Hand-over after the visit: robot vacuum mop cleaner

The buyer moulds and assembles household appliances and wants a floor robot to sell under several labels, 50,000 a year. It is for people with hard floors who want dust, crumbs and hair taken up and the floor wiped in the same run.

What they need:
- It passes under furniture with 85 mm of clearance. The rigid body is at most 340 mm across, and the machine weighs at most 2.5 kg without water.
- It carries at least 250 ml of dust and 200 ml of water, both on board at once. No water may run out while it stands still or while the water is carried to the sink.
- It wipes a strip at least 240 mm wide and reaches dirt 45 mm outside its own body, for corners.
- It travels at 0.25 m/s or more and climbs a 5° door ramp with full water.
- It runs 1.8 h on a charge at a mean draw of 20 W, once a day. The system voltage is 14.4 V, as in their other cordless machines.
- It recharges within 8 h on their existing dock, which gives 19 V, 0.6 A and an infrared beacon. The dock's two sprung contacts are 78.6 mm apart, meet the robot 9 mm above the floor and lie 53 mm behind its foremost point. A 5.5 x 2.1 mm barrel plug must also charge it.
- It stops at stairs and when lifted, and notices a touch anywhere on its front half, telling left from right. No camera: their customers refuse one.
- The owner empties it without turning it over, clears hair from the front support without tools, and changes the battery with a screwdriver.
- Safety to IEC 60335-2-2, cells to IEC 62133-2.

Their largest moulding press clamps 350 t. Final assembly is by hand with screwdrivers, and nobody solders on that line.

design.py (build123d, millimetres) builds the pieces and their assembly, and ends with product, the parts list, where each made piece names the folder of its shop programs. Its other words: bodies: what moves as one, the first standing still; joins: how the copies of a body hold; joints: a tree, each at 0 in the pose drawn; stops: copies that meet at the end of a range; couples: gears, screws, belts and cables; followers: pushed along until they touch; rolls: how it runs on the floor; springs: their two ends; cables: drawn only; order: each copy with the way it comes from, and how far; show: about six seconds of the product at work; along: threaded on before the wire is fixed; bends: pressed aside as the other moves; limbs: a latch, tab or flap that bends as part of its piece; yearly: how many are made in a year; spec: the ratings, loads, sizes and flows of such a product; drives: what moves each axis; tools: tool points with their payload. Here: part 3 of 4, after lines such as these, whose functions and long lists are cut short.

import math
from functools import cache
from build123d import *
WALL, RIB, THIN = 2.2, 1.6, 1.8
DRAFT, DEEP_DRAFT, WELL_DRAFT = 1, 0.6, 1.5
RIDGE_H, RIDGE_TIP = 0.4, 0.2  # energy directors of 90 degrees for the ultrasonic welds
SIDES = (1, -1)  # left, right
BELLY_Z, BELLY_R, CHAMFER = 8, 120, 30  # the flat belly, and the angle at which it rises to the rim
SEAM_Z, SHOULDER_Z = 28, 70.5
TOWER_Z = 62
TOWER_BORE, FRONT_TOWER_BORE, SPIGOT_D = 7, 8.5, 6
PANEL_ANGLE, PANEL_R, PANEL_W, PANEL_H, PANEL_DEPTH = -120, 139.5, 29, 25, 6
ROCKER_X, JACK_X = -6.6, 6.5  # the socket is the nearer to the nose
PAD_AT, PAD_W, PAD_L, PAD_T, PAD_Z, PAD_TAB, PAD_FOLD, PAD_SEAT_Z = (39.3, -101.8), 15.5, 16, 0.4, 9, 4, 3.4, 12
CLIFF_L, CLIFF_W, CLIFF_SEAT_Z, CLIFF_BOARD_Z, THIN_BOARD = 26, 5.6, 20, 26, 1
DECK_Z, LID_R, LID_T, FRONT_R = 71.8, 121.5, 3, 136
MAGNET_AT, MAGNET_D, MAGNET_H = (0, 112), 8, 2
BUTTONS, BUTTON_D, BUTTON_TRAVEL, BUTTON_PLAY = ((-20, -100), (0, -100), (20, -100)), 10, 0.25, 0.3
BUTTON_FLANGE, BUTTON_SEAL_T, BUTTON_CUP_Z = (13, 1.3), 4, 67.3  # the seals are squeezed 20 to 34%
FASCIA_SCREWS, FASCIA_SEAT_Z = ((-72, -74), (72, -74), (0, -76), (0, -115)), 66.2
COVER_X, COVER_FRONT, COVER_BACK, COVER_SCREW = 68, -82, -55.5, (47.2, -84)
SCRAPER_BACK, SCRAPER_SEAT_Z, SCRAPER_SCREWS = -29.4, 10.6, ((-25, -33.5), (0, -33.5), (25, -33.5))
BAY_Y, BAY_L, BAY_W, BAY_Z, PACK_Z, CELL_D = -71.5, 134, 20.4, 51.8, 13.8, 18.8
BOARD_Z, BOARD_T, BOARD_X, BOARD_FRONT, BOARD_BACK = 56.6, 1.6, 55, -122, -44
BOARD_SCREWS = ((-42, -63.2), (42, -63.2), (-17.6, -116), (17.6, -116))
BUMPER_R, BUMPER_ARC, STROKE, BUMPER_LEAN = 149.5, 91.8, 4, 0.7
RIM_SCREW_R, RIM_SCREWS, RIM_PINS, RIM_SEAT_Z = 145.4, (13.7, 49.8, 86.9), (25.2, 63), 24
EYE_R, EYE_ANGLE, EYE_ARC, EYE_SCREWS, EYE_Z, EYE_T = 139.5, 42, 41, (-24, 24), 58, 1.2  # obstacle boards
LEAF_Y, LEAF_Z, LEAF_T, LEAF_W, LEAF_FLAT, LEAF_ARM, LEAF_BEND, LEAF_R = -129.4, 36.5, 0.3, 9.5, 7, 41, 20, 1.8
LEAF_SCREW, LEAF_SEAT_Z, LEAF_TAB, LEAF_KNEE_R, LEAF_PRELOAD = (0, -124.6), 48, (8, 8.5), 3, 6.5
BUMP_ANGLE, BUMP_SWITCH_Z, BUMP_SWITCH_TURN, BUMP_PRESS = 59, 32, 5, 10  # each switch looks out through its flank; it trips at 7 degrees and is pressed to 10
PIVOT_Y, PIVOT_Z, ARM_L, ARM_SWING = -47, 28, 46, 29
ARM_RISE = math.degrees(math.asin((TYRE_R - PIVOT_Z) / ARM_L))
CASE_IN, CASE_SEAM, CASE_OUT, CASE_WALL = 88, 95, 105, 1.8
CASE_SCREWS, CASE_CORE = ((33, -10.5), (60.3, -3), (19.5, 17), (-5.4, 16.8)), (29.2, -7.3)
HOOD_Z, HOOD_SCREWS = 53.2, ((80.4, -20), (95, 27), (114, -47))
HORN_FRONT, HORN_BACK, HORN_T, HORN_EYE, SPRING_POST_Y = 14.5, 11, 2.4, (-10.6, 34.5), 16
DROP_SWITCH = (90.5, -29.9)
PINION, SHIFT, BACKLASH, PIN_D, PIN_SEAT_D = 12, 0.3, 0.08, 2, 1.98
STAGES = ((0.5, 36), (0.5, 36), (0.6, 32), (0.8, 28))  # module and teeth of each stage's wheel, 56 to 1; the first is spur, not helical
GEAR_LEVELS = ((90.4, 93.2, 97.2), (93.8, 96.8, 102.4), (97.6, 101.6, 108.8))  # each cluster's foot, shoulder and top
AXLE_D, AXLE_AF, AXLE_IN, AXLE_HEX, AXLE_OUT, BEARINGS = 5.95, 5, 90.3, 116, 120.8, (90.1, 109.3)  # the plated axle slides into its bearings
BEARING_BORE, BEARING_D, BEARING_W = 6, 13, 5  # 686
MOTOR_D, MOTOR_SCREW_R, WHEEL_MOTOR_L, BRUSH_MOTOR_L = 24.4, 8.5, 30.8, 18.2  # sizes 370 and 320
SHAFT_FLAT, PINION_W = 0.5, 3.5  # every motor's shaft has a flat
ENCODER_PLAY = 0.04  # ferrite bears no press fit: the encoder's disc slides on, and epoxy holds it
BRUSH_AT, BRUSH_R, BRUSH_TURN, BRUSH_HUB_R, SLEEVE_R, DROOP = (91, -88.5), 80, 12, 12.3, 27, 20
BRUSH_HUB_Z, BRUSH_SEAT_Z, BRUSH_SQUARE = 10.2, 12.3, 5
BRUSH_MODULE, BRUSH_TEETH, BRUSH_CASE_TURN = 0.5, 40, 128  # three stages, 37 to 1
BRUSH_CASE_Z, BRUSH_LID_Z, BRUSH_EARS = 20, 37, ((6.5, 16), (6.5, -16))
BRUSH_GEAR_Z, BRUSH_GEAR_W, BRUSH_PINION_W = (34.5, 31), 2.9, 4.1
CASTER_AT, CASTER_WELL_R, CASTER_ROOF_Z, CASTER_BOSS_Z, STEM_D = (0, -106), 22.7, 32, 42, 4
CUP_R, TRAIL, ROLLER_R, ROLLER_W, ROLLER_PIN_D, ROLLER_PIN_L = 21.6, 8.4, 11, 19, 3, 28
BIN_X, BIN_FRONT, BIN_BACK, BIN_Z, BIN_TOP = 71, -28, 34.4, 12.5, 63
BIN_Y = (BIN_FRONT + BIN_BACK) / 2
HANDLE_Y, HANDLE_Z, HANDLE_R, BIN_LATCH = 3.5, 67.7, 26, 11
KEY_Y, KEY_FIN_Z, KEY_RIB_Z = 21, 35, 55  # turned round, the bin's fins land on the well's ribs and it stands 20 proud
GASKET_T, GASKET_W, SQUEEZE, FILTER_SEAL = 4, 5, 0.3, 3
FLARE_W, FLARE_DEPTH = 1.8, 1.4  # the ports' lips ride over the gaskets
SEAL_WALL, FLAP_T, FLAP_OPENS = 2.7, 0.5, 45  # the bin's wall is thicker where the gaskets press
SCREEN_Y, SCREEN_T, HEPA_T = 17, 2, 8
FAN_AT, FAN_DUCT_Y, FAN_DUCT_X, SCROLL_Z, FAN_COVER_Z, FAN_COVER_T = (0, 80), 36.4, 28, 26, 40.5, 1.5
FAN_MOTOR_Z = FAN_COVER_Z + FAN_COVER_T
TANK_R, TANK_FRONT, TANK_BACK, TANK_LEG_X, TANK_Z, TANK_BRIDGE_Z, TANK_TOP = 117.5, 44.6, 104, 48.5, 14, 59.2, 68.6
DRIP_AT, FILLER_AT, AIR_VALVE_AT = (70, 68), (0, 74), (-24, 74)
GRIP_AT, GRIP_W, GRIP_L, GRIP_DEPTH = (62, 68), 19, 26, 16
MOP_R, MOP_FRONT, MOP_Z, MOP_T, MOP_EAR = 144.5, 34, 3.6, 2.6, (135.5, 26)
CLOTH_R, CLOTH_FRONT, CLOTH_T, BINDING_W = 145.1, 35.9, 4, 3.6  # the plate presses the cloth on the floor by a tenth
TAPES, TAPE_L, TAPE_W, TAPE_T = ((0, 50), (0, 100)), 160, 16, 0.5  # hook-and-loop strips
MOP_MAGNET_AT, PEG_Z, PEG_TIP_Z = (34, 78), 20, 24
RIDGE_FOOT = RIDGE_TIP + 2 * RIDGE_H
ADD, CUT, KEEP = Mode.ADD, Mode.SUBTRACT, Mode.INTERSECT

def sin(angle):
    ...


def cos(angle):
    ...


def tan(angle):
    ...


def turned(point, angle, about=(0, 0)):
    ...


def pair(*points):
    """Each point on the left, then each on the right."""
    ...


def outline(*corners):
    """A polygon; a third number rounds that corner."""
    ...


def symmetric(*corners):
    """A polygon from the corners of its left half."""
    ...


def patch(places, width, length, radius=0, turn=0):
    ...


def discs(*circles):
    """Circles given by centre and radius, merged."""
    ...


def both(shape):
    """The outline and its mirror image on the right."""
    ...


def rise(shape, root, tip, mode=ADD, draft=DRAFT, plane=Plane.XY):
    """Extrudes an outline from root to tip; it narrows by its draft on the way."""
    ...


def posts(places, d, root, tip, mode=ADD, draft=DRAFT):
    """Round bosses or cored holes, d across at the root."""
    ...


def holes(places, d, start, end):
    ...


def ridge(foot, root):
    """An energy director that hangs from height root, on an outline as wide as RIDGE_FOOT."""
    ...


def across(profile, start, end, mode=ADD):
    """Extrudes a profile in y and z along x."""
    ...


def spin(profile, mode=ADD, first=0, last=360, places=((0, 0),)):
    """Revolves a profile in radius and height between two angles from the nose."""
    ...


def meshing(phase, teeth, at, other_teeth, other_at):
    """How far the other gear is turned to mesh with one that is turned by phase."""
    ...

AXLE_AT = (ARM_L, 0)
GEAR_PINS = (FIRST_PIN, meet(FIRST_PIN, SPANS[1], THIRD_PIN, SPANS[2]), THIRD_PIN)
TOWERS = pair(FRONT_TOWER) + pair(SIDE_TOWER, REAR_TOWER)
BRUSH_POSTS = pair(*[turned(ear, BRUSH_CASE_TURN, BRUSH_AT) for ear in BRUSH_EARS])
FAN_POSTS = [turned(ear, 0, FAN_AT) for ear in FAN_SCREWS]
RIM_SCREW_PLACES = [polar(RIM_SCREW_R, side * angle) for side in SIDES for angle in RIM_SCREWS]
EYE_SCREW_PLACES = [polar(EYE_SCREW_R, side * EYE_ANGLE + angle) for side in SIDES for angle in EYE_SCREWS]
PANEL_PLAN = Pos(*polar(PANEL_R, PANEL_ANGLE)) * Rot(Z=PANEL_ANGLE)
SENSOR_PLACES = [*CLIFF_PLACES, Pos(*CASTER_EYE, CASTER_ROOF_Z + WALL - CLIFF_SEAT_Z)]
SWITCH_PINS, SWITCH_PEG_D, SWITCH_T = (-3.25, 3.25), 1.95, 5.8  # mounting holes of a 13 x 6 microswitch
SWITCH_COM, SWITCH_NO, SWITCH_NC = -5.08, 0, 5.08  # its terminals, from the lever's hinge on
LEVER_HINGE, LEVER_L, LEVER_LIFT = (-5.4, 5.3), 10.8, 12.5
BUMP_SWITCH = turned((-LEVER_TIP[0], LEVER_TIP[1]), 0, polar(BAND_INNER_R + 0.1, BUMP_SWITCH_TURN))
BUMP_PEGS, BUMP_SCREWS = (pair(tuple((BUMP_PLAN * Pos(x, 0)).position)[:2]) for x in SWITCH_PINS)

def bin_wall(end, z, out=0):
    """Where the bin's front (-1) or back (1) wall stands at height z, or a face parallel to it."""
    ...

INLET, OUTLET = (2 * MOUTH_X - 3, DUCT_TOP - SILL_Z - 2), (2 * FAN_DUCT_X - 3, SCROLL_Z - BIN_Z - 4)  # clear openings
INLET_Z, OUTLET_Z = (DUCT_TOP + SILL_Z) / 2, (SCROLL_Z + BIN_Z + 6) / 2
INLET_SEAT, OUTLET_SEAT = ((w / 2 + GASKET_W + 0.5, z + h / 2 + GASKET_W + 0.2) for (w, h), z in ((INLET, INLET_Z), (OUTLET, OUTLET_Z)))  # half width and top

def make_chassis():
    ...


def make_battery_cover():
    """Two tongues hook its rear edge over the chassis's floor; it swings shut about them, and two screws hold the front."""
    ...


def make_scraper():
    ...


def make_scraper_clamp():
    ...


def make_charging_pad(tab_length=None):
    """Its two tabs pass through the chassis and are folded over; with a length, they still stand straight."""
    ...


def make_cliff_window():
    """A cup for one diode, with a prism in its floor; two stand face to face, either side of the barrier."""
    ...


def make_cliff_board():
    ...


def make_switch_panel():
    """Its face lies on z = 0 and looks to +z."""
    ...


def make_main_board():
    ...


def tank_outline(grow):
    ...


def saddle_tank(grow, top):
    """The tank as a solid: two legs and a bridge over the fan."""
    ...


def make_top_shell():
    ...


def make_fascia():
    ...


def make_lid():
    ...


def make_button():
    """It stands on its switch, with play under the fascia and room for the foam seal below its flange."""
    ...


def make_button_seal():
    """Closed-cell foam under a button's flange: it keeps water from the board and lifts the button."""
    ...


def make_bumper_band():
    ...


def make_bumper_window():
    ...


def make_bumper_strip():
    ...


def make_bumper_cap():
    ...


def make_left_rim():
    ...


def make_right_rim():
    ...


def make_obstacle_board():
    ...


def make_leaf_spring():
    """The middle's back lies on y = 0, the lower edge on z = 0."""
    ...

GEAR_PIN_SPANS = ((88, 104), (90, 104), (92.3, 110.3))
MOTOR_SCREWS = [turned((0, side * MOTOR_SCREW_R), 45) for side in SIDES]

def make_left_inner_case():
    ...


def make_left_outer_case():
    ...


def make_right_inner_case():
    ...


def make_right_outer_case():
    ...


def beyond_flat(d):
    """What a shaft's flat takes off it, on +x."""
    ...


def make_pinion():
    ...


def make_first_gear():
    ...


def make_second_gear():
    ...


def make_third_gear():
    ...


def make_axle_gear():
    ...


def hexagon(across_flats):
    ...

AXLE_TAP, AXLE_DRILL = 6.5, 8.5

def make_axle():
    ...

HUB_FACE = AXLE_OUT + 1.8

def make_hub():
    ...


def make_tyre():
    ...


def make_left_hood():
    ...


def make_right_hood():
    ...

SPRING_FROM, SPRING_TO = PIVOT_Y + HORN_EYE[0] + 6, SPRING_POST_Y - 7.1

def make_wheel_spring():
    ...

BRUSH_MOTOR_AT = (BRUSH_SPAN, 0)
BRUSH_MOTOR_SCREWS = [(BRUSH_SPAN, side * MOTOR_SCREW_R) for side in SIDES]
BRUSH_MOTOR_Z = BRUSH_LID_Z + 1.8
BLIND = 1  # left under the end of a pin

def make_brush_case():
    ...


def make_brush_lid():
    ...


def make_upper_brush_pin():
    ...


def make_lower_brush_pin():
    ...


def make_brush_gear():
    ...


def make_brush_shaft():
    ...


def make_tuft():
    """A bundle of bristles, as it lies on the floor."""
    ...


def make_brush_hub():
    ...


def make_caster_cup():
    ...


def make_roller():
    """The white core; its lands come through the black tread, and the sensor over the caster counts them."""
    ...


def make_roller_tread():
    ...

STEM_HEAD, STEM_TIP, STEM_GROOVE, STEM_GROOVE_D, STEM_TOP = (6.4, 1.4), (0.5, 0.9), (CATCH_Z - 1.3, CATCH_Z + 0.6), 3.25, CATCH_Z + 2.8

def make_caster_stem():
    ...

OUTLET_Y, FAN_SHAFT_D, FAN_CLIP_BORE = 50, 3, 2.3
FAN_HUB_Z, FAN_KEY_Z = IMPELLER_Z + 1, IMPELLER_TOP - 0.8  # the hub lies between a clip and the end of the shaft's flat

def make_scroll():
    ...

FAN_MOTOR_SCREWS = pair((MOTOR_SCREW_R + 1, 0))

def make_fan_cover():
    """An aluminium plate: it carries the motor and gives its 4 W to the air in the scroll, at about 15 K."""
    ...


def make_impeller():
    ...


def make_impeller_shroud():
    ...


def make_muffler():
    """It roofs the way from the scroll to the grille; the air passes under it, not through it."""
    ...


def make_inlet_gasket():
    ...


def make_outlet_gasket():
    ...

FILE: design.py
# ---------------------------------------------------------------- bin, tank and mop


def bin_outline(grow=0):
    return patch([(0, BIN_Y)], 2 * (BIN_X + grow), BIN_BACK - BIN_FRONT + 2 * grow, 4 + grow)


def on_bin_wall(end, z, out=0):
    """A plane on the bin's front or back wall; its z points out of the bin."""
    return Plane((0, bin_wall(end, z, out), z), (-end, 0, 0), (0, end * cos(WELL_DRAFT), -sin(WELL_DRAFT)))


def bin_port(end):
    """The inlet (-1) or outlet (1) as a solid, flared toward its gasket."""
    (width, height), z = (INLET, INLET_Z) if end < 0 else (OUTLET, OUTLET_Z)
    wall, flared = on_bin_wall(end, z), patch([(0, 0)], width + 2 * FLARE_W, height + 2 * FLARE_W, 1 + FLARE_W)
    with BuildPart() as port:
        rise(patch([(0, z)], width, height, 1), -bin_wall(end, z, -SEAL_WALL - 1), -bin_wall(end, z, 30), draft=0, plane=Plane.XZ)
        rise(flared, 0, -FLARE_DEPTH - 0.3, draft=math.degrees(math.atan2(FLARE_W, FLARE_DEPTH)), plane=wall)
        extrude(wall.location * flared, 30, dir=(0, end, 0))
    return port.part


def make_bin():
    floor, behind = BIN_Z + THIN, SCREEN_Y + SCREEN_T + HEPA_T + 0.3
    with BuildPart() as guides:
        # The filters stand between ribs at their ends and against two low stubs, so that the room behind them is open from side to side
        rise(patch(pair((BIN_X - 3, SCREEN_Y - 1.5), (BIN_X - 3, behind + 0.95)), 7, 1.9), floor - 0.5, BIN_TOP - 12, draft=DEEP_DRAFT)
        rise(patch(pair((FAN_DUCT_X + 3, behind + 3)), 1.9, 6), floor - 0.5, floor + 4, draft=DEEP_DRAFT)
        for end, (half, top) in zip((-1, 1), (INLET_SEAT, OUTLET_SEAT)):
            face = lambda z: (bin_wall(end, z, -SEAL_WALL), z)
            across(outline(face(floor - 0.5), face(top + 3), (BIN_Y + end * 40, top + 3), (BIN_Y + end * 40, floor - 0.5)), -half - 1, half + 1)
        rise(bin_outline(-THIN / 2), BIN_TOP, BIN_Z, KEEP, WELL_DRAFT)
    with BuildPart() as box:
        rise(bin_outline(), BIN_TOP, BIN_Z, draft=WELL_DRAFT)
        chamfer(box.edges().group_by(Axis.Z)[0], 0.8)  # leads it in between the gaskets
        rise(patch(pair((BIN_X, BIN_Y - 2.8), (BIN_X, BIN_Y + 2.8)), 2.4, 1.7), BIN_TOP, BIN_TOP - BIN_LATCH, draft=DEEP_DRAFT)  # the cover's hooks catch under these
        rise(patch(pair((BIN_X + 0.6, BIN_Y + KEY_Y)), 4.4, 1.9), BIN_TOP, KEY_FIN_Z, draft=DEEP_DRAFT)  # key it in its well
        rise(bin_outline(-THIN), BIN_TOP, floor, CUT, WELL_DRAFT)
        add(guides.part)
        add([bin_port(end) for end in (-1, 1)], mode=CUT)
    return box.part


FLAP_PLANE, FLAP_ROOT_Z = on_bin_wall(-1, INLET_Z, -SEAL_WALL - FLAP_T), INLET_Z + INLET[1] / 2 + 2


def flap_outline():
    return patch([(0, 2.5)], INLET[0] + 5, INLET[1] + 10, 1.5)


def make_inlet_flap():
    """Glued along its top: the air lifts it, and it keeps the dust in when the fan stops."""
    with BuildPart() as flap:
        rise(flap_outline(), 0, FLAP_T, draft=0, plane=FLAP_PLANE)
    return flap.part


HANDLE_LUG, HOOK_X, BIN_BARB_Z, GROOVED_PIN_SEAT, HANDLE_EYE_R = HANDLE_R + 4.3, BIN_X + 1.3, BIN_TOP - BIN_LATCH - 0.1, 2.06, 1.18


def barb_windows():
    """The ways through which the barbs are moulded."""
    with BuildPart() as windows:
        rise(patch(pair((HOOK_X - 0.65, BIN_Y)), 1.6, 10), BIN_TOP + THIN, BIN_BARB_Z, draft=DEEP_DRAFT)
    return windows.part


def make_bin_cover():
    top, hook = BIN_TOP + THIN, HOOK_X
    with BuildPart() as hooks:
        barb = outline((hook - 0.9, BIN_TOP), (hook - 0.9, BIN_BARB_Z - 0.4), (hook + 0.2, BIN_BARB_Z - 2.8), (hook + 1.1, BIN_BARB_Z - 2.8), (hook + 1.4, BIN_TOP))
        rise(both(barb), -BIN_Y - 5, -BIN_Y + 5, draft=0, plane=Plane.XZ)
        rise(patch([(0, BIN_Y)], 2 * hook + 6, 9), BIN_TOP, BIN_BARB_Z - 3, KEEP, DEEP_DRAFT)
    with BuildPart() as cover:
        rise(bin_outline() + patch([(0, BIN_Y)], 2 * hook + 2.8, 20, 1), BIN_TOP, top, draft=0)
        rise((bin_outline(-THIN - 0.2) - bin_outline(-THIN - 1.4)) - patch([(0, SCREEN_Y + 5)], 200, 12), BIN_TOP, BIN_TOP - 2.5, draft=0)
        rise(patch([(0, SCREEN_Y - 1.3)], 2 * BIN_X - 20, 1.3), BIN_TOP, BIN_TOP - 4)  # stiffens it over the filter's seal
        add(hooks.part)
        add(barb_windows(), mode=CUT)
        for side in SIDES:
            lug = outline((HANDLE_Y - 3, top), (HANDLE_Y - 2.4, HANDLE_Z + 2.4, 2), (HANDLE_Y + 2.4, HANDLE_Z + 2.4, 2), (HANDLE_Y + 3, top)) - discs(((HANDLE_Y, HANDLE_Z), GROOVED_PIN_SEAT / 2))
            across(lug, side * (HANDLE_LUG - 2), side * (HANDLE_LUG + 2))
        rise(patch([(0, HANDLE_Y + end * HANDLE_R) for end in SIDES], 10, 2), top, HANDLE_Z - 2, draft=0)  # the folded handle lies on this
    return cover.part


def make_bin_handle():
    """The pivot is the x axis."""
    with BuildPart() as handle:
        spin(outline((HANDLE_R - 2, -2, 0.8), (HANDLE_R + 2, -2, 0.8), (HANDLE_R + 2, 2, 0.8), (HANDLE_R - 2, 2, 0.8)), first=92, last=268)
        for side in SIDES:
            across(discs(((0, 0), 2.6)), side * (HANDLE_R - 2.1), side * (HANDLE_R + 2.1))
        across(discs(((0, 0), HANDLE_EYE_R)), -HANDLE_R - 3, HANDLE_R + 3, CUT)
    return handle.part


def filter_outline(margin=0):
    """Fills the bin from wall to wall; x across, y up."""
    low, high = BIN_Z + THIN + margin, BIN_TOP - 0.1 - margin
    half = lambda z: BIN_X - THIN - 0.15 - margin - (BIN_TOP - z) * tan(WELL_DRAFT)
    return symmetric((half(low), low), (half(high), high))


def make_screen_frame():
    with BuildPart() as frame:
        rise(filter_outline(), 0, SCREEN_T, draft=0)
        rise(filter_outline(0.5) - filter_outline(FILTER_INSET - 0.1), 0, -2.2, draft=0)  # nests over the filter, whose seal holds both in the bin
        rise(filter_outline(4) - patch([(x, 40) for x in (-33, 0, 33)], 2.4, 60), 0, SCREEN_T, CUT, 0)
    return frame.part


def make_tank():
    with BuildPart() as tank:
        add(saddle_tank(0, TANK_TOP - RIDGE_H))
        add(saddle_tank(-THIN, TANK_TOP + 1), mode=CUT)
        posts(pair(DRIP_AT), 6.6, TANK_Z + 0.5, BELLY_Z - 1)
        posts(pair((DRIP_AT[0] - 10, DRIP_AT[1] + 16), (DRIP_AT[0] + 18, DRIP_AT[1] - 14)), 3, TANK_Z + 0.5, TANK_Z - 0.5, draft=0)  # feet
        holes(pair(DRIP_AT), 3.4, BELLY_Z - 1, TANK_Z + THIN)
    return tank.part


def make_tank_top():
    """The tank is airtight but for an umbrella valve that opens at 1 kPa, more than the water's head of 0.65.
    So water leaves only while a cloth that is being wiped dry sucks at the wicks, and stops when the robot stands or the tank is out."""
    top, grips = TANK_TOP + THIN, pair(GRIP_AT)
    with BuildPart() as lid:
        rise(tank_outline(0), TANK_TOP, top, draft=0)
        rise(tank_outline(-THIN - 0.15) - tank_outline(-THIN - 1.35), TANK_TOP, TANK_TOP - 1.9, draft=0)
        ridge(tank_outline((RIDGE_FOOT - THIN) / 2) - tank_outline(-(RIDGE_FOOT + THIN) / 2), TANK_TOP)
        rise(patch(grips, GRIP_W + 3, GRIP_L + 3, 6), TANK_TOP, top - GRIP_DEPTH - 1.5)
        rise(patch(grips, GRIP_W, GRIP_L, 4.5), top, top - GRIP_DEPTH, CUT)  # for finger and thumb
        holes([AIR_VALVE_AT], 2, TANK_TOP, top)
        holes([turned((side * 2.7, 0), 0, AIR_VALVE_AT) for side in SIDES], 1.2, TANK_TOP, top)
        holes([FILLER_AT], 14, TANK_TOP, top)
    return lid.part


def make_filler_plug():
    with BuildPart() as plug:
        spin(outline((0, 1.4), (10, 1.4, 0.6), (10, 0), (7.4, 0), (7.4, -THIN - 0.2), (7.7, -THIN - 0.7), (6.4, -4.5), (5.2, -4.5), (5, -0.2), (0, -0.2)))
        rise(patch([(0, 11)], 8, 8, 2), 0, 1.2, draft=0)
    return plug.part


def mop_outline(r, front, corner):
    with BuildSketch() as shape:
        Circle(r)
        add(patch([(0, front + 100)], 400, 200), mode=KEEP)
        fillet(shape.vertices().group_by(Axis.Y)[0], corner)
    return shape.sketch

def make_mop_plate():
    top, pegs, magnets = MOP_Z + MOP_T, TOWERS[2:], pair(MOP_MAGNET_AT)
    x, y = MOP_EAR
    with BuildPart() as plate:
        ear = outline((x - 14, MOP_FRONT + 6), (x - 14, MOP_FRONT), (x - 7.3, MOP_FRONT, 3.5), (x - 5.4, y - 6.5, 5.9), (x + 7.7, y - 6.5, 5.9), (x + 3, MOP_FRONT + 8))
        rise(mop_outline(MOP_R, MOP_FRONT, 4) + both(ear), MOP_Z, top)
        rise((mop_outline(MOP_R - 0.8, MOP_FRONT + 0.8, 4) - mop_outline(MOP_R - 2.2, MOP_FRONT + 2.2, 2.6)) + patch(pair((20, 88)), 1.4, 104), top, BELLY_Z)
        posts(pegs, TOWER_BORE - 0.4, BELLY_Z - 1, PEG_Z, draft=DEEP_DRAFT)  # stand in the screw towers and take the drag
        posts(pegs, TOWER_BORE - 0.7, PEG_Z, PEG_TIP_Z, draft=22)
        posts(pegs, TOWER_BORE + 2.4, top, BELLY_Z + 3)
        posts(pegs, 3.9, MOP_Z, PEG_Z + 0.5, CUT, DEEP_DRAFT)
        rise(patch(pair((x + 0.7, y - 0.6)), 9.6, 8.6, 4), MOP_Z, MOP_Z + 0.5, CUT, 0)  # sunk face of each ear
        posts(pegs, 6.4, MOP_Z, BELLY_Z + 1.4, CUT)
        holes(pair(DRIP_AT), 8, MOP_Z, top)
        posts(magnets, MAGNET_D + 3.2, top, BELLY_Z, draft=0)
        holes(magnets, MAGNET_D + 0.1, BELLY_Z, BELLY_Z - MAGNET_H)
        rise(patch(TAPES, TAPE_L + 1, TAPE_W + 1), MOP_Z, MOP_Z + TAPE_T, CUT, 0)
    return plate.part


def cloth_outline(grow=0):
    return mop_outline(CLOTH_R + grow, CLOTH_FRONT - grow, 8 + grow)


def make_mop_cloth():
    with BuildPart() as cloth:
        rise(cloth_outline(-BINDING_W), 0, CLOTH_T, draft=0)
    return cloth.part


# ---------------------------------------------------------------- bought parts


def pan_screw(d, length, head_d, head_h, pointed=True):
    with BuildPart() as screw:
        tip = [(0.1 * d, -length), (d / 2, 0.8 * d - length)] if pointed else [(0.38 * d, -length), (d / 2, 0.12 * d - length)]
        spin(outline((0, -length), *tip, (d / 2, 0), (head_d / 2, 0), (head_d / 2, head_h, 0.55 * head_h), (0, head_h)))
        rise(patch([(0, 0)], 0.58 * head_d, 0.14 * head_d) + patch([(0, 0)], 0.14 * head_d, 0.58 * head_d), head_h, 0.35 * head_h, CUT, 0)
    return screw.part


def dowel(d, length):
    with BuildPart() as pin:
        posts([(0, 0)], d, 0, length, draft=0)
        chamfer(pin.edges().filter_by(GeomType.CIRCLE), 0.2)
    return pin.part


def ring(bore, outside, width):
    with BuildPart() as part:
        rise(discs(((0, 0), outside / 2)) - discs(((0, 0), bore / 2)), 0, width, draft=0)
    return part.part


def can_motor(d, length, thread, screw_r=MOTOR_SCREW_R, shaft=PIN_D, turn=0):
    """The front lies on z = 0, the can below it; the screws lie along y."""
    with BuildPart() as motor:
        spin(outline((0, 1.7), (3.2, 1.7), (3.2, 0), (d / 2, 0, 0.9), (d / 2, 2.5 - length), (d / 2 - 0.5, 2.5 - length), (d / 2 - 0.5, -length), (0, -length)))
        rise(patch([Rot(Z=turn + k) * Pos(d / 3, 0) for k in (0, 180)], 0.4, 2.4), -length, -length - 2.5, draft=0)  # terminals
        holes([(0, 0)], shaft + 0.06, 2, -length)
        holes([(0, side * screw_r) for side in SIDES], thread, 0, -thread - 1)
    return motor.part


def motor_shaft(d, front, back, flat, groove=None):
    """The flat runs from that far out to the tip; a groove takes a clip."""
    with BuildPart() as shaft:
        posts([(0, 0)], d, -back, front, draft=0)
        chamfer(shaft.edges().group_by(Axis.Z)[-1], 0.2)
        rise(beyond_flat(d), flat, front, CUT, 0)
        if groove:
            rise(discs(((0, 0), d)) - discs(((0, 0), FAN_CLIP_BORE / 2)), groove, groove + 0.65, CUT, 0)
    return shaft.part


def make_grooved_pin():
    """ISO 8746, 2 x 8; the head bears on z = 0."""
    ridges = [turned((0.935, 0), 120 * k + side * 17 - 90) for k in range(3) for side in SIDES]
    grooves = [Rot(Z=120 * k - 90) * Pos(PIN_D / 2, 0) for k in range(3)]
    with BuildPart() as pin:
        rise(discs(((0, 0), PIN_D / 2), *[(at, 0.14) for at in ridges]) - patch(grooves, 0.4, 0.4, turn=45), 0, -7.4, draft=0)
        spin(outline((0, -8), (0.76, -8), (0.98, -7.4), (0, -7.4)))
        spin(outline((0, 0), (1.75, 0), (1.75, 1.2, 1.1), (0, 1.2)))
    return pin.part


def make_encoder():
    """The Hall board on the wheel motor's terminals, with its six-way socket."""
    with BuildPart() as encoder:
        rise(discs(((0, 0), MOTOR_D / 2 - 0.4)) + patch([(0, 10)], 14, 14), 0, -1.2, draft=0)
        rise(patch([(0, 14.5)], 14, 4.5), -1.2, -7.2, draft=0)
        rise(patch([(0, 14.5)], 12.4, 3), -7.2, -2.7, CUT, 0)
        rise(patch([Rot(Z=angle) * Pos(0, -8.6) for angle in (-45, 45)], 4, 1.5), -1.2, -5, draft=0)
        rise(patch([Rot(Z=90 * k) * Pos(MOTOR_D / 3, 0) for k in range(4)], 0.45, 2.45), 0, -1.2, CUT, 0)
        holes([(0, 0)], 4, 0, -1.2)
    return encoder.part


def make_microswitch():
    """Lies on z = 0, midway between its holes; the lever is at +y, hinged at -x."""
    with BuildPart() as case:
        rise(patch([(0, 1.75)], 12.8, 6.5, 0.4), 0, SWITCH_T, draft=0)
        rise(patch([(x, -3.25) for x in (SWITCH_COM, SWITCH_NO, SWITCH_NC)], 0.5, 3.5), 2.3, 3.5, draft=0)
        holes([(x, 0) for x in SWITCH_PINS], 2, 0, SWITCH_T)
        holes([LEVER_HINGE], 1.3, 1.2, 4.6)
    return case.part


def make_microswitch_lever():
    with BuildPart() as lever:
        rise(discs((LEVER_HINGE, 0.6)) + patch([turned((LEVER_L / 2, 0), LEVER_LIFT, LEVER_HINGE)], LEVER_L, 0.3, turn=LEVER_LIFT), 1.3, 4.5, draft=0)
    return lever.part


def make_tact_switch():
    with BuildPart() as body:
        rise(patch([(0, 0)], 6, 6, 0.3), 0, 3.5, draft=0)
        rise(patch([(x, y) for x in (-3.7, 3.7) for y in (-2.25, 2.25)], 1.6, 0.7), 0, 0.3, draft=0)
        holes([(0, 0)], 3.6, 3.5, 2.4 - BUTTON_TRAVEL)
    return body.part


def make_rocker_housing():
    with BuildPart() as housing:
        rise(patch([(0, 0)], 15, 10.5, 1), 0, 1.5, draft=0)
        rise(patch([(0, 0)], 13.2, 8.2), 0, -10.5, draft=0)
        rise(both(outline((6.55, -1.85), (7.3, -2.4), (6.55, -6.8))), -1.9, 1.9, draft=0, plane=Plane.XZ)  # snap wedges
        rise(patch([(0, 0)], 11.2, 6.8), 1.5, -4, CUT, 0)
        rise(discs(((0, 0.75), 0.65)), -3.85, 3.85, CUT, 0, Plane.XZ)
        rise(patch([(0, 0), (5, 0)], 0.8, 2.8), -10.5, -16.5, draft=0)
    return housing.part


def make_rocker():
    """The pivot is the y axis."""
    with BuildPart() as rocker:
        rise(discs(((0, 0), 5.45)) & outline((0, 1.05), (5.5, 2.1), (5.5, -2), (-5.5, -2), (-5.5, 2.1)), -3.25, 3.25, draft=0, plane=Plane.XZ)
        rise(discs(((0, 0), 0.6)), -3.8, 3.8, draft=0, plane=Plane.XZ)
    return rocker.part


def make_socket():
    with BuildPart() as socket:
        spin(outline((0, -13), (3.25, -13), (3.25, -8), (4, -8), (4, 0), (5, 0), (5, 2), (2.85, 2), (2.85, -7.5), (1, -7.5), (1, 0), (0, 0)))
    return socket.part


def make_socket_nut():
    with BuildPart() as nut:
        rise(hexagon(13) - discs(((0, 0), 4)), 0, 4, draft=0)
    return nut.part


def e_clip(bore, outside):
    with BuildPart() as clip:
        rise(discs(((0, 0), outside / 2)) - discs(((0, 0), bore / 2)) - patch([(2, 0)], 4, 0.84 * bore), 0, 0.6, draft=0)
    return clip.part


def make_air_valve():
    """The umbrella's lip lies on z = 0, and the stem's bead on the other face of the wall."""
    with BuildPart() as valve:
        spin(outline((0, -1.2), (1.5, -1.2), (4.5, -0.3), (4.5, 0), (3.8, 0), (1, -0.5), (1, THIN), (1.4, THIN), (1.4, THIN + 0.4), (0.8, THIN + 1.2), (0, THIN + 1.2)))
    return valve.part


def make_pack():
    """Four 18650 cells, two long and two high, in one sleeve with their protection board."""
    r = CELL_D / 2
    with BuildPart() as pack:
        across(discs(((0, r), r), ((0, 3 * r), r)) + patch([(0, 2 * r)], CELL_D - 2.4, CELL_D), -66, 66)
        rise(patch([(0, 0)], 1, 30) - patch([(0, 0)], 2, CELL_D - 1), 0, 2 * CELL_D, CUT, 0)
    return pack.part


def make_mesh():
    with BuildPart() as mesh:
        rise(filter_outline(2), 0, 0.2, draft=0)
    return mesh.part


FILTER_INSET = FILTER_SEAL * (1 - SQUEEZE) - 0.1


def make_hepa():
    pleats, inside = 30, filter_outline(FILTER_INSET + 1)
    fold = [(BIN_X * (k / pleats - 1), 0.4 + (HEPA_T - 1.6) * (k % 2)) for k in range(2 * pleats + 1)]
    with BuildPart() as hepa:
        rise(outline(*fold, *[(x, z + 0.8) for x, z in reversed(fold)]), -BIN_Z, -BIN_TOP, draft=0, plane=Plane.XZ)
        rise(inside, 0, HEPA_T, KEEP, 0)
        rise(filter_outline(FILTER_INSET) - filter_outline(FILTER_INSET + 1.5), 0, HEPA_T, draft=0)
    return hepa.part


def make_filter_seal():
    """The foam strip round the filter's frame, drawn as it is before the bin squeezes it."""
    with BuildPart() as seal:
        rise(filter_outline(FILTER_INSET - FILTER_SEAL) - filter_outline(FILTER_INSET), (HEPA_T - FILTER_SEAL) / 2, (HEPA_T + FILTER_SEAL) / 2, draft=0)
    return seal.part


def make_binding():
    """The overlocked edge round the cloth, which the thread draws thinner."""
    with BuildPart() as binding:
        rise(cloth_outline() - cloth_outline(-BINDING_W), 0.3, MOP_Z - 0.1, draft=0)
    return binding.part


def make_tape():
    with BuildPart() as strip:
        rise(patch([(0, 0)], TAPE_L, TAPE_W), 0, TAPE_T, draft=0)
    return strip.part


# ---------------------------------------------------------------- where the pieces stand

FLIP = Rot(X=180)
BUMPER = Pos(0, -STROKE)
ARM = Plane.YZ.location * Pos(PIVOT_Y, PIVOT_Z) * Rot(Z=ARM_RISE)
CASTER, FAN = Pos(*CASTER_AT), Pos(*FAN_AT)
PANEL = PANEL_PLAN * Pos(0, 0, SEAM_Z + PANEL_H / 2) * Rot(X=90)
ROCKER = PANEL * Pos(ROCKER_X, 0) * Rot(Z=90)
UPRIGHT = Rot(X=90)  # a flat piece's z then points to the nose
BUTTON_FOOT = BOARD_Z + BOARD_T


def on_arm(side, at, out=0, turn=0):
    return ARM * Pos(*at, side * out) * Rot(Z=turn) * (Location() if side > 0 else FLIP)


def on_brush(side, at=(0, 0), z=0, turn=0):
    return Pos(side * BRUSH_AT[0], BRUSH_AT[1], z) * Rot(Z=90 + side * (BRUSH_CASE_TURN - 90)) * Pos(*at) * Rot(Z=turn)


def brush_turn(side):
    """The first arm's angle from the line to the motor."""
    return -180 - side * (BRUSH_TURN + BRUSH_CASE_TURN - 90)


def brush_phases(side):
    """How far the lower gear, the upper gear and the pinion are turned to mesh."""
    lower = meshing(brush_turn(side), BRUSH_TEETH, (0, 0), PINION, BRUSH_MOTOR_AT)
    upper = meshing(lower, BRUSH_TEETH, BRUSH_MOTOR_AT, PINION, (0, 0))
    return lower, upper, meshing(upper, BRUSH_TEETH, (0, 0), PINION, BRUSH_MOTOR_AT)


def wheel_phases():
    """How far the pinion, the three clusters and the axle gear are turned to mesh."""
    centres, phases = ((0, 0), *GEAR_PINS, AXLE_AT), [0]
    for stage in (3, 2, 1, 0):
        phases.insert(0, meshing(phases[0], STAGES[stage][1], centres[stage + 1], PINION, centres[stage]))
    return phases


def switch_place(side, at, z):
    """A microswitch with its lever toward the nose and the lever's tip outward."""
    return Pos(side * at[0], at[1], z + SWITCH_T) * FLIP if side > 0 else Pos(-at[0], at[1], z) * Rot(Z=180)


DROP_SWITCHES = [switch_place(side, DROP_SWITCH, HOOD_Z) for side in SIDES]
BUMP_SWITCHES = [Rot(Z=side * (BUMP_ANGLE - BUMP_SWITCH_TURN)) * switch_place(side, BUMP_SWITCH, BUMP_SWITCH_Z) for side in SIDES]
SPRING_Z = PIVOT_Z + HORN_EYE[1]


def from_below(places, z, frame=Location()):
    return [frame * Pos(*place, z) * FLIP for place in places]


def from_above(places, z, frame=Location()):
    return [frame * Pos(*place, z) for place in places]


if __name__ == "__main__":
    phases = wheel_phases()
    tapping_22, tapping_22_short = pan_screw(2.2, 8, 4.2, 1.83), pan_screw(2.2, 6.5, 4.2, 1.83)
    tapping_25, tapping_25_long, fan_screw = (pan_screw(2.5, length, 4.8, 2.07) for length in (8, 10, 25))
    tapping_17, tapping_29 = pan_screw(1.7, 10, 3.2, 1.41), pan_screw(2.9, 9.5, 5.5, 2.41)
    m2, m3, m3_long = pan_screw(2, 4, 4, 1.6, False), pan_screw(3, 5, 5.6, 2.4, False), pan_screw(3, 6, 5.6, 2.4, False)
    pin_14, pin_16, pin_18 = (dowel(PIN_D, length) for length in (14, 16, 18))
    upper_pin, lower_pin, grooved_pin = make_upper_brush_pin(), make_lower_brush_pin(), make_grooved_pin()
    inner_ring, outer_ring = ring(BEARING_BORE, 8.2, BEARING_W), ring(8.3, BEARING_D, BEARING_W)
    wheel_motor, wheel_rotor, encoder = can_motor(MOTOR_D, WHEEL_MOTOR_L, 3, turn=45), motor_shaft(PIN_D, 6.5, WHEEL_MOTOR_L + 6.5, GEAR_LEVELS[0][0] - 0.1 - CASE_IN), make_encoder()
    brush_motor, brush_rotor = can_motor(MOTOR_D, BRUSH_MOTOR_L, 2), motor_shaft(PIN_D, 7.5, BRUSH_MOTOR_L, 7.5 - PINION_W)
    fan_motor, fan_rotor = can_motor(27.6, 10.5, 2, MOTOR_SCREW_R + 1, FAN_SHAFT_D), motor_shaft(FAN_SHAFT_D, 13.5, 10, FAN_MOTOR_Z - FAN_KEY_Z, FAN_MOTOR_Z - FAN_HUB_Z)
    pinion, clusters, axle_gear = make_pinion(), [make_first_gear(), make_second_gear(), make_third_gear()], make_axle_gear()
    axle, hub, tyre, spring, encoder_disc = make_axle(), make_hub(), make_tyre(), make_wheel_spring(), ring(PIN_D + ENCODER_PLAY, 14, 3)
    brush_case, brush_lid, brush_gear, brush_shaft, brush_hub = make_brush_case(), make_brush_lid(), make_brush_gear(), make_brush_shaft(), make_brush_hub()
    pad, cliff_window, cliff_board, obstacle_board = make_charging_pad(), make_cliff_window(), make_cliff_board(), make_obstacle_board()
    switch, lever, button, tact, plunger = make_microswitch(), make_microswitch_lever(), make_button(), make_tact_switch(), dowel(3.5, 2.6)
    wick, tape, magnet, button_seal = dowel(4, 15), make_tape(), dowel(MAGNET_D, MAGNET_H), make_button_seal()
    assembly = Compound(children=[
        Location() * make_chassis(),  # Chassis-1
        Location() * make_battery_cover(),  # Battery cover-1
        *[place * tapping_25 for place in from_below(pair(COVER_SCREW), BELLY_Z + 0.7)],  # Cover screw
        Location() * make_scraper(),  # Scraper-1
        Location() * make_scraper_clamp(),  # Scraper clamp-1
        *[place * tapping_22 for place in from_below(SCRAPER_SCREWS, BELLY_Z + 0.4)],  # Scraper screw
        Pos(0, BAY_Y, PACK_Z) * make_pack(),  # Battery pack-1
        *[place * pad for place in from_above(pair(PAD_AT), PAD_Z)],  # Charging pad
        *[place * Rot(Z=turn) * cliff_window for place in SENSOR_PLACES for turn in (0, 180)],  # Cliff window
        *[place * Pos(0, 0, CLIFF_BOARD_Z + THIN_BOARD) * FLIP * cliff_board for place in SENSOR_PLACES],  # Cliff board
        Pos(0, 0, BOARD_Z) * make_main_board(),  # Main board-1
        *[place * tapping_25 for place in from_above(BOARD_SCREWS, BOARD_Z + BOARD_T)],  # Board screw
        *[place * tact for place in from_above(BUTTONS, BUTTON_FOOT)],  # Tact switch
        *[place * plunger for place in from_above(BUTTONS, BUTTON_FOOT + 2.4)],  # Tact plunger
        PANEL * make_switch_panel(),  # Switch panel-1
        ROCKER * make_rocker_housing(),  # Main switch-1
        ROCKER * Pos(0, 0, 0.75) * Rot(Y=11) * make_rocker(),  # Main switch rocker-1
        PANEL * Pos(JACK_X, 0) * make_socket(),  # Charging socket-1
        PANEL * Pos(JACK_X, 0, -5.8) * Rot(Z=30) * make_socket_nut(),  # Socket nut-1
        Location() * make_top_shell(),  # Top shell-1
        *[place * tapping_29 for place in from_below(TOWERS, TOWER_Z - WALL)],  # Body screw
        Location() * make_fascia(),  # Fascia-1
        *[place * tapping_22_short for place in from_below(FASCIA_SCREWS, FASCIA_SEAT_Z - THIN)],  # Fascia screw
        *[Pos(*at) * button for at in BUTTONS],  # Button
        *[place * button_seal for place in from_above(BUTTONS, BUTTON_CUP_Z)],  # Button seal
        Location() * make_lid(),  # Lid-1
        *[Pos(*MAGNET_AT, z) * magnet for z in (DECK_Z + 0.1, DECK_Z - MAGNET_H)],  # Lid magnet
        BUMPER * make_bumper_band(),  # Bumper band-1
        BUMPER * make_bumper_cap(),  # Bumper cap-1
        BUMPER * make_bumper_window(),  # Bumper window-1
        BUMPER * make_bumper_strip(),  # Bumper strip-1
        BUMPER * make_left_rim(),  # Left rim-1
        BUMPER * make_right_rim(),  # Right rim-1
        *[place * tapping_22 for place in from_below(RIM_SCREW_PLACES, RIM_SEAT_Z, BUMPER)],  # Rim screw
        *[BUMPER * Pos(0, 0, EYE_Z) * Rot(Z=side * EYE_ANGLE) * obstacle_board for side in SIDES],  # Obstacle board
        *[place * tapping_22 for place in from_below(EYE_SCREW_PLACES, EYE_Z, BUMPER)],  # Obstacle board screw
        Pos(0, LEAF_Y, LEAF_Z) * make_leaf_spring(),  # Leaf spring-1
        Pos(*LEAF_SCREW, LEAF_SEAT_Z + LEAF_T) * tapping_25,  # Leaf screw-1
        *[place * switch for place in BUMP_SWITCHES + DROP_SWITCHES],  # Microswitch
        *[place * lever for place in BUMP_SWITCHES + DROP_SWITCHES],  # Microswitch lever
        *[place * tapping_17 for place in from_above(BUMP_SCREWS, BUMP_SWITCH_Z + SWITCH_T)],  # Switch screw
        ARM * make_left_inner_case(),  # Left inner case-1
        ARM * make_left_outer_case(),  # Left outer case-1
        ARM * make_right_inner_case(),  # Right inner case-1
        ARM * make_right_outer_case(),  # Right outer case-1
        *[on_arm(side, at, CASE_SEAM - 2.5) * FLIP * tapping_22 for side in SIDES for at in CASE_SCREWS],  # Case screw
        *[on_arm(side, (0, 0), CASE_IN, 45) * wheel_motor for side in SIDES],  # Wheel motor
        *[on_arm(side, (0, 0), CASE_IN, phases[0]) * wheel_rotor for side in SIDES],  # Wheel motor shaft
        *[on_arm(side, (0, 0), CASE_IN - WHEEL_MOTOR_L, 90 - 90 * side) * encoder for side in SIDES],  # Encoder board
        *[on_arm(side, (0, 0), CASE_IN - WHEEL_MOTOR_L - 6) * encoder_disc for side in SIDES],  # Encoder magnet
        *[on_arm(side, at, CASE_IN + CASE_WALL) * m3 for side in SIDES for at in MOTOR_SCREWS],  # Wheel motor screw
        *[on_arm(side, (0, 0), GEAR_LEVELS[0][0] - 0.1, phases[0]) * pinion for side in SIDES],  # Pinion
        *[on_arm(side, GEAR_PINS[0], GEAR_LEVELS[0][0], phases[1]) * clusters[0] for side in SIDES],  # First gear
        *[on_arm(side, GEAR_PINS[1], GEAR_LEVELS[1][0], phases[2]) * clusters[1] for side in SIDES],  # Second gear
        *[on_arm(side, GEAR_PINS[2], GEAR_LEVELS[2][0], phases[3]) * clusters[2] for side in SIDES],  # Third gear
        *[on_arm(side, GEAR_PINS[0], GEAR_PIN_SPANS[0][0]) * pin_16 for side in SIDES],  # First gear pin
        *[on_arm(side, GEAR_PINS[1], GEAR_PIN_SPANS[1][0]) * pin_14 for side in SIDES],  # Gear pin
        *[on_arm(side, GEAR_PINS[2], GEAR_PIN_SPANS[2][0]) * pin_18 for side in SIDES],  # Third gear pin
        *[on_arm(side, AXLE_AT) * axle_gear for side in SIDES],  # Axle gear
        *[on_arm(side, AXLE_AT) * axle for side in SIDES],  # Axle
        *[on_arm(side, AXLE_AT, out) * inner_ring for side in SIDES for out in BEARINGS],  # Bearing inner ring
        *[on_arm(side, AXLE_AT, out) * outer_ring for side in SIDES for out in BEARINGS],  # Bearing outer ring
        *[on_arm(side, AXLE_AT) * hub for side in SIDES],  # Hub
        *[on_arm(side, AXLE_AT, 0, -ARM_RISE) * tyre for side in SIDES],  # Tyre
        *[on_arm(side, AXLE_AT, HUB_FACE) * m3_long for side in SIDES],  # Wheel screw
        Location() * make_left_hood(),  # Left hood-1
        Location() * make_right_hood(),  # Right hood-1
        *[place * tapping_25 for place in from_above(pair(*HOOD_SCREWS), PIVOT_Z + WALL)],  # Hood screw
        *[Pos(side * CASE_SEAM, SPRING_FROM, SPRING_Z) * Rot(X=-90) * spring for side in SIDES],  # Wheel spring
        *[on_brush(side) * brush_case for side in SIDES],  # Brush case
        *[on_brush(side) * brush_lid for side in SIDES],  # Brush lid
        *[place * tapping_25_long for place in from_above(BRUSH_POSTS, BRUSH_MOTOR_Z)],  # Brush drive screw
        *[on_brush(side, BRUSH_MOTOR_AT, BRUSH_MOTOR_Z) * FLIP * brush_motor for side in SIDES],  # Brush motor
        *[on_brush(side, BRUSH_MOTOR_AT, BRUSH_MOTOR_Z, brush_phases(side)[2]) * FLIP * brush_rotor for side in SIDES],  # Brush motor shaft
        *[on_brush(side, at, BRUSH_LID_Z) * FLIP * m2 for side in SIDES for at in BRUSH_MOTOR_SCREWS],  # Motor screw
        *[on_brush(side, BRUSH_MOTOR_AT, BRUSH_GEAR_Z[0] + 0.3, brush_phases(side)[2]) * FLIP * pinion for side in SIDES],  # Pinion
        *[on_brush(side, (0, 0), BRUSH_GEAR_Z[0], brush_phases(side)[1]) * FLIP * brush_gear for side in SIDES],  # Brush gear
        *[on_brush(side, BRUSH_MOTOR_AT, BRUSH_GEAR_Z[1], brush_phases(side)[0]) * FLIP * brush_gear for side in SIDES],  # Brush gear
        *[on_brush(side, (0, 0), BRUSH_MOTOR_Z - BLIND) * FLIP * upper_pin for side in SIDES],  # Upper brush pin
        *[on_brush(side, BRUSH_MOTOR_AT, BRUSH_CASE_Z + BLIND) * lower_pin for side in SIDES],  # Lower brush pin
        *[on_brush(side, turn=brush_turn(side)) * brush_shaft for side in SIDES],  # Brush shaft
        *[on_brush(side, turn=brush_turn(side)) * brush_hub for side in SIDES],  # Brush hub
        *[on_brush(side, turn=brush_turn(side) + 120 * k) * make_tuft() for side in SIDES for k in range(3)],  # Bristle tuft
        *[on_brush(side, z=BRUSH_SEAT_Z) * FLIP * tapping_22 for side in SIDES],  # Brush screw
        CASTER * make_caster_cup(),  # Caster cup-1
        CASTER * make_caster_stem(),  # Caster stem-1
        CASTER * Pos(0, -TRAIL, ROLLER_R) * Rot(Y=90) * make_roller(),  # Roller-1
        CASTER * Pos(0, -TRAIL, ROLLER_R) * Rot(Y=90) * make_roller_tread(),  # Roller tread-1
        CASTER * Pos(-ROLLER_PIN_L / 2, -TRAIL, ROLLER_R) * Rot(Y=90) * dowel(ROLLER_PIN_D, ROLLER_PIN_L),  # Roller pin-1
        FAN * make_scroll(),  # Scroll-1
        FAN * Pos(0, 0, FAN_COVER_Z) * make_fan_cover(),  # Fan cover-1
        *[place * fan_screw for place in from_above(FAN_POSTS, FAN_MOTOR_Z)],  # Fan screw
        FAN * Pos(0, 0, FAN_MOTOR_Z) * Rot(Z=90) * FLIP * fan_motor,  # Fan motor-1
        FAN * Pos(0, 0, FAN_MOTOR_Z) * FLIP * fan_rotor,  # Fan motor shaft-1
        *[place * m2 for place in from_below(FAN_MOTOR_SCREWS, FAN_COVER_Z, FAN)],  # Motor screw
        FAN * make_impeller(),  # Impeller-1
        FAN * Pos(0, 0, FAN_HUB_Z - 0.62) * e_clip(FAN_CLIP_BORE, 6),  # Impeller clip-1
        FAN * make_impeller_shroud(),  # Impeller shroud-1
        FAN * Pos(0, 0, FAN_MOTOR_Z) * make_muffler(),  # Muffler-1
        on_bin_wall(-1, INLET_Z, -GASKET_T * SQUEEZE).location * make_inlet_gasket(),  # Inlet gasket-1
        on_bin_wall(1, OUTLET_Z, -GASKET_T * SQUEEZE).location * make_outlet_gasket(),  # Outlet gasket-1
        Location() * make_bin(),  # Bin-1
        Location() * make_inlet_flap(),  # Inlet flap-1
        Location() * make_bin_cover(),  # Bin cover-1
        Pos(0, HANDLE_Y, HANDLE_Z) * make_bin_handle(),  # Bin handle-1
        *[Pos(side * (HANDLE_LUG + 2), HANDLE_Y, HANDLE_Z) * Rot(Y=90 * side) * grooved_pin for side in SIDES],  # Handle pin
        Pos(0, SCREEN_Y + SCREEN_T) * UPRIGHT * make_screen_frame(),  # Screen frame-1
        Pos(0, SCREEN_Y) * UPRIGHT * make_mesh(),  # Screen mesh-1
        Pos(0, SCREEN_Y + SCREEN_T + HEPA_T + 0.1) * UPRIGHT * make_hepa(),  # HEPA filter-1
        Pos(0, SCREEN_Y + SCREEN_T + HEPA_T + 0.1) * UPRIGHT * make_filter_seal(),  # Filter seal-1
        Location() * make_tank(),  # Tank-1
        Location() * make_tank_top(),  # Tank top-1
        Pos(*FILLER_AT, TANK_TOP + THIN) * make_filler_plug(),  # Filler plug-1
        Pos(*AIR_VALVE_AT, TANK_TOP) * make_air_valve(),  # Air valve-1
        *[place * wick for place in from_above(pair(DRIP_AT), CLOTH_T - 0.6)],  # Wick
        Location() * make_mop_plate(),  # Mop plate-1
        *[place * magnet for z in (BELLY_Z - MAGNET_H, BELLY_Z) for place in from_above(pair(MOP_MAGNET_AT), z)],  # Mop magnet
        *[place * tape for place in from_above(TAPES, MOP_Z)],  # Hook tape
        *[place * tape for place in from_above(TAPES, MOP_Z - TAPE_T)],  # Loop tape
        Location() * make_mop_cloth(),  # Mop cloth-1
        Location() * make_binding(),  # Cloth binding-1
    ])


# ---------------------------------------------------------------- the product

UP, DOWN, NOSE, TAIL, LEFT = [0, 0, 1], [0, 0, -1], [0, -1, 0], [0, 1, 0], [1, 0, 0]
HANDS = ((1, 1, "left"), (2, -1, "right"))  # copy number, side, name
CATCHES, CASTER_DRAW = (("left stem catch", 1), ("right stem catch", -1)), STEM_TOP - CASTER_ROOF_Z + 1  # there the stem is out of its boss, and the caster falls free
BLACK, WHITE, SMOKE = "#1b1b1d plastic", "white plastic", "#3a4048 plastic"
POM, NYLON = "acetal (POM)", "PA6"


def made(material, finish, *names, **more):
    return {name: {"folder": name.lower().replace(" ", "_"), "material": material, "finish": finish, **more} for name in names}


def unit(name, material, finish, grams, **more):
    return {"bought": name, "material": material, "finish": finish, "grams": grams, **more}


def standard(name, *uses):
    return {use: {"bought": name} for use in uses}


def face_threads(d, pitch, r=MOTOR_SCREW_R):
    return [{"male": False, "d": d, "pitch": pitch, "from": [0, side * r, 0], "to": [0, side * r, -d - 1]} for side in SIDES]


def locking_screw(d, pitch, length, grams):
    thread = {"male": True, "d": d, "pitch": pitch, "from": [0, 0, 0], "to": [0, 0, -length]}
    return unit(f"pan head screw ISO 7045, M{d} x {length}, with nylon locking patch", "steel", "zinc steel", grams, threads=[thread])


def copies(name, first, last=None):
    """Copies 1 to first, or first to last."""
    return [f"{name}-{k}" for k in (range(1, first + 1) if last is None else range(first, last + 1))]


def each(n, *names):
    return [f"{name}-{n}" for name in names]


def point(place, *at):
    return [round(v, 3) for v in (place * Pos(*at or (0, 0, 0))).position]

def way(place, *along):
    return [round(a - b, 3) for a, b in zip(point(place, *along), point(place))]


def hinge(name, on, at, axis, **more):
    return {"name": name, "type": "hinge", "on": on, "moves": name, "at": list(at), "axis": axis, **more}


def slide(name, at, axis, travel, **more):
    return {"name": name, "type": "slide", "on": "frame", "moves": name, "at": list(at), "axis": axis, "range": [0, travel], **more}


def turn_slide(name, at, axis, ranges, **more):
    return {"name": name, "type": "turn-slide", "on": "frame", "moves": name, "at": list(at), "axis": axis, "range": ranges, **more}


def put(names, source=None, travel=40, **more):
    return {"put": [names] if isinstance(names, str) else names, **({"from": source, "travel": travel} if source else {}), **more}


def group(name, *steps):
    return {"group": name, "steps": list(steps)}


WHEEL_MOTOR = "brushed DC motor 370 with flat and rear shaft, 12 V 2 W, 6000 rpm"
BRUSH_MOTOR = "brushed DC motor 320 with flatted shaft, 12 V 0.8 W, 7000 rpm"
FAN_MOTOR = "brushless motor 28 x 11 with ball bearings, built-in driver and flatted, grooved shaft, 14.4 V 12 W, 13000 rpm"
MICROSWITCH = "lever microswitch KW10, 1 A, 0.4 N"
TACT_SWITCH = "surface-mount key switch PTS645, 6 square, 5 high, 2.6 N"
ROCKER_SWITCH = "miniature rocker switch KCD11, on-off, 3 A"
FILTER = "pleated HEPA filter 134 x 45 x 8 in a card frame, with foam edge seal"

pieces = {
    **made("ABS", BLACK, "Chassis", "Battery cover", "Switch panel", "Left rim", "Right rim", "Left hood", "Right hood", "Hub", "Caster cup", "Mop plate", "Scroll"),
    **made("ABS", "#0c0c0e plastic", "Left inner case", "Left outer case", "Right inner case", "Right outer case"),
    **made("ABS", WHITE, "Top shell", "Bumper band", "Bumper cap", "Impeller", "Impeller shroud", "Screen frame"),
    **made("PC", WHITE, "Lid"),
    **made("PC", SMOKE, "Fascia"),
    **made("ABS", SMOKE, "Bin handle"),
    **made(POM, SMOKE, "Brush case", "Brush lid"),
    **made("ABS", "light grey plastic", "Button"),
    **made("ABS", "clear", "Bin", "Bin cover", "Tank", "Tank top"),  # clear ABS is MABS
    **made("PC", "#26282c plastic", "Bumper window"),
    **made("PC", "#4d5966 plastic", "Scraper clamp"),
    **made("PC", "#5d646d plastic", "Cliff window"),
    **made(POM, WHITE, "Second gear", "Axle gear", "Brush gear", "Roller"),
    **made(NYLON, "#e8dfc0 plastic", "Pinion", "First gear", "Third gear", "Brush shaft"),
    **made("TPE", BLACK, "Roller tread"),
    **made("PP", BLACK, "Brush hub"),
    **made("TPE", "#6c6d72 plastic", "Tyre"),
    **made("TPU", "black rubber", "Scraper"),
    **made("rubber EPDM", "#e9e7dc rubber", "Bumper strip"),
    **made("rubber EPDM", "black rubber", "Inlet flap"),
    **made("silicone", "light grey rubber", "Filler plug"),
    **made("foam", "dark grey foam", "Inlet gasket", "Outlet gasket", "Muffler", "Button seal"),
    **made("fabric", "#7db6ea fabric", "Mop cloth"),
    **made("aluminium 5052-H32", "aluminium", "Fan cover"),
    **made("brass C260", "nickel", "Charging pad", set=True),
    **made("stainless spring steel 301", "stainless steel", "Leaf spring", flexible=True),
    **made("spring steel", "steel", "Wheel spring"),
    **made("cold-heading steel C10C", "zinc steel", "Caster stem"),
    **made("cold-heading steel C10C", "zinc steel", "Axle", threads=[{"male": False, "d": 3, "pitch": 0.5, "from": [0, 0, AXLE_OUT], "to": [0, 0, AXLE_OUT - AXLE_TAP]}]),
    **made("stainless steel 304", "stainless steel", "Upper brush pin", "Lower brush pin"),
    **made("FR4", "green plastic", "Main board"),
    **made("FR4", "black plastic", "Obstacle board"),
    **made("FR4", "white plastic", "Cliff board"),
    **standard("TAPPING 1.7x10", "Switch screw"),
    **standard("TAPPING 2.2x6.5", "Fascia screw"),
    **standard("TAPPING 2.2x8", "Scraper screw", "Rim screw", "Obstacle board screw", "Case screw", "Brush screw"),
    **standard("TAPPING 2.5x8", "Cover screw", "Board screw", "Leaf screw", "Hood screw"),
    **standard("TAPPING 2.5x10", "Brush drive screw"),
    **standard("TAPPING 2.5x25", "Fan screw"),
    **standard("TAPPING 2.9x9.5", "Body screw"),
    "Motor screw": locking_screw(2, 0.4, 4, 0.2),
    "Wheel motor screw": locking_screw(3, 0.5, 5, 0.6),
    "Wheel screw": locking_screw(3, 0.5, 6, 0.65),
    "Handle pin": unit("grooved pin 2 x 8, round head, steel, ISO 8746", "mild steel", "zinc steel", 0.25),
    **standard("ISO2338 2x14", "Gear pin"),
    **standard("ISO2338 2x16", "First gear pin"),
    **standard("ISO2338 2x18", "Third gear pin"),
    **standard("ISO2338 3x28", "Roller pin"),
    **standard("BEARING 686", "Bearing inner ring", "Bearing outer ring"),
    **standard("MAGNET 8x2", "Lid magnet", "Mop magnet"),
    **standard("DIN6799 2.3", "Impeller clip"),
    **standard("JACK 5.5x2.1", "Charging socket"),
    **standard("ISO4035 M8x1", "Socket nut"),
    "Wheel motor": unit(WHEEL_MOTOR, "steel", "zinc steel", 50, threads=face_threads(3, 0.5)),
    "Wheel motor shaft": unit(WHEEL_MOTOR, "steel", "steel", 1),
    "Encoder board": unit("Hall encoder board for a 370 motor, 3.3 V, with six-way socket", "FR4", "green plastic", 2),
    "Encoder magnet": unit("multipole ferrite encoder disc 14 x 3", "ferrite", "black plastic", 1.6),
    "Brush motor": unit(BRUSH_MOTOR, "steel", "zinc steel", 28, threads=face_threads(2, 0.4)),
    "Brush motor shaft": unit(BRUSH_MOTOR, "steel", "steel", 0.6),
    "Fan motor": unit(FAN_MOTOR, "steel", "zinc steel", 34, threads=face_threads(2, 0.4, MOTOR_SCREW_R + 1)),
    "Fan motor shaft": unit(FAN_MOTOR, "steel", "steel", 1.2),
    "Battery pack": unit("lithium-ion battery pack, four 18650 cells, 14.4 V 3200 mAh, with protection board and thermistor", "steel", "#2a62c9 plastic", 205),
    "Microswitch": unit(MICROSWITCH, "pbt", "black plastic", 0.5),
    "Microswitch lever": unit(MICROSWITCH, "stainless steel 301", "stainless steel", 0.1),
    "Tact switch": unit(TACT_SWITCH, "pa6", "black plastic", 0.25),
    "Tact plunger": unit(TACT_SWITCH, "pom", "grey plastic", 0.03),
    "Main switch": unit(ROCKER_SWITCH, "pa66", "black plastic", 1.4),
    "Main switch rocker": unit(ROCKER_SWITCH, "pa66", "black plastic", 0.5),
    "Bristle tuft": unit("nylon bristle bundle, filaments 0.2 x 68", "PA6", "#141416 plastic", 0.4, flexible=True),
    "Screen mesh": unit("nylon filter mesh, 80 mesh", "fabric", "light grey fabric", 0.6),
    "HEPA filter": unit(FILTER, "card", "white paper", 9),
    "Filter seal": unit(FILTER, "foam", "dark grey foam", 0.2),
    "Air valve": unit("silicone umbrella check valve 9, opens at 1 kPa", "silicone", "light grey rubber", 0.1),
    "Wick": unit("felt wick 4 x 15", "felt", "white felt", 0.1),
    "Hook tape": unit("hook-and-loop fastener 16 x 160", "fabric", "black fabric", 0.8),
    "Loop tape": unit("hook-and-loop fastener 16 x 160", "fabric", "white fabric", 0.8),
    "Cloth binding": unit("overlock edging of polyester thread", "fabric", "#b4c8f0 fabric", 2),
}

bodies = {
    "frame": ["Chassis-1"],
    "bumper": each(1, "Bumper band", "Bumper cap", "Bumper window", "Bumper strip", "Left rim", "Right rim") + copies("Rim screw", 6) + copies("Obstacle board", 2) + copies("Obstacle board screw", 4),
    "caster": each(1, "Caster cup", "Caster stem", "Roller pin"),
    "roller": each(1, "Roller", "Roller tread"),
    "fan": each(1, "Fan motor shaft", "Impeller", "Impeller shroud", "Impeller clip"),
    "lid": each(1, "Lid", "Lid magnet"),
    "bin": each(1, "Bin", "Bin cover", "Screen frame", "Screen mesh", "HEPA filter", "Filter seal", "Inlet flap") + copies("Handle pin", 2),
    "handle": ["Bin handle-1"],
    "tank": each(1, "Tank", "Tank top", "Filler plug", "Air valve") + copies("Wick", 2),
    "main switch": ["Main switch rocker-1"],
}
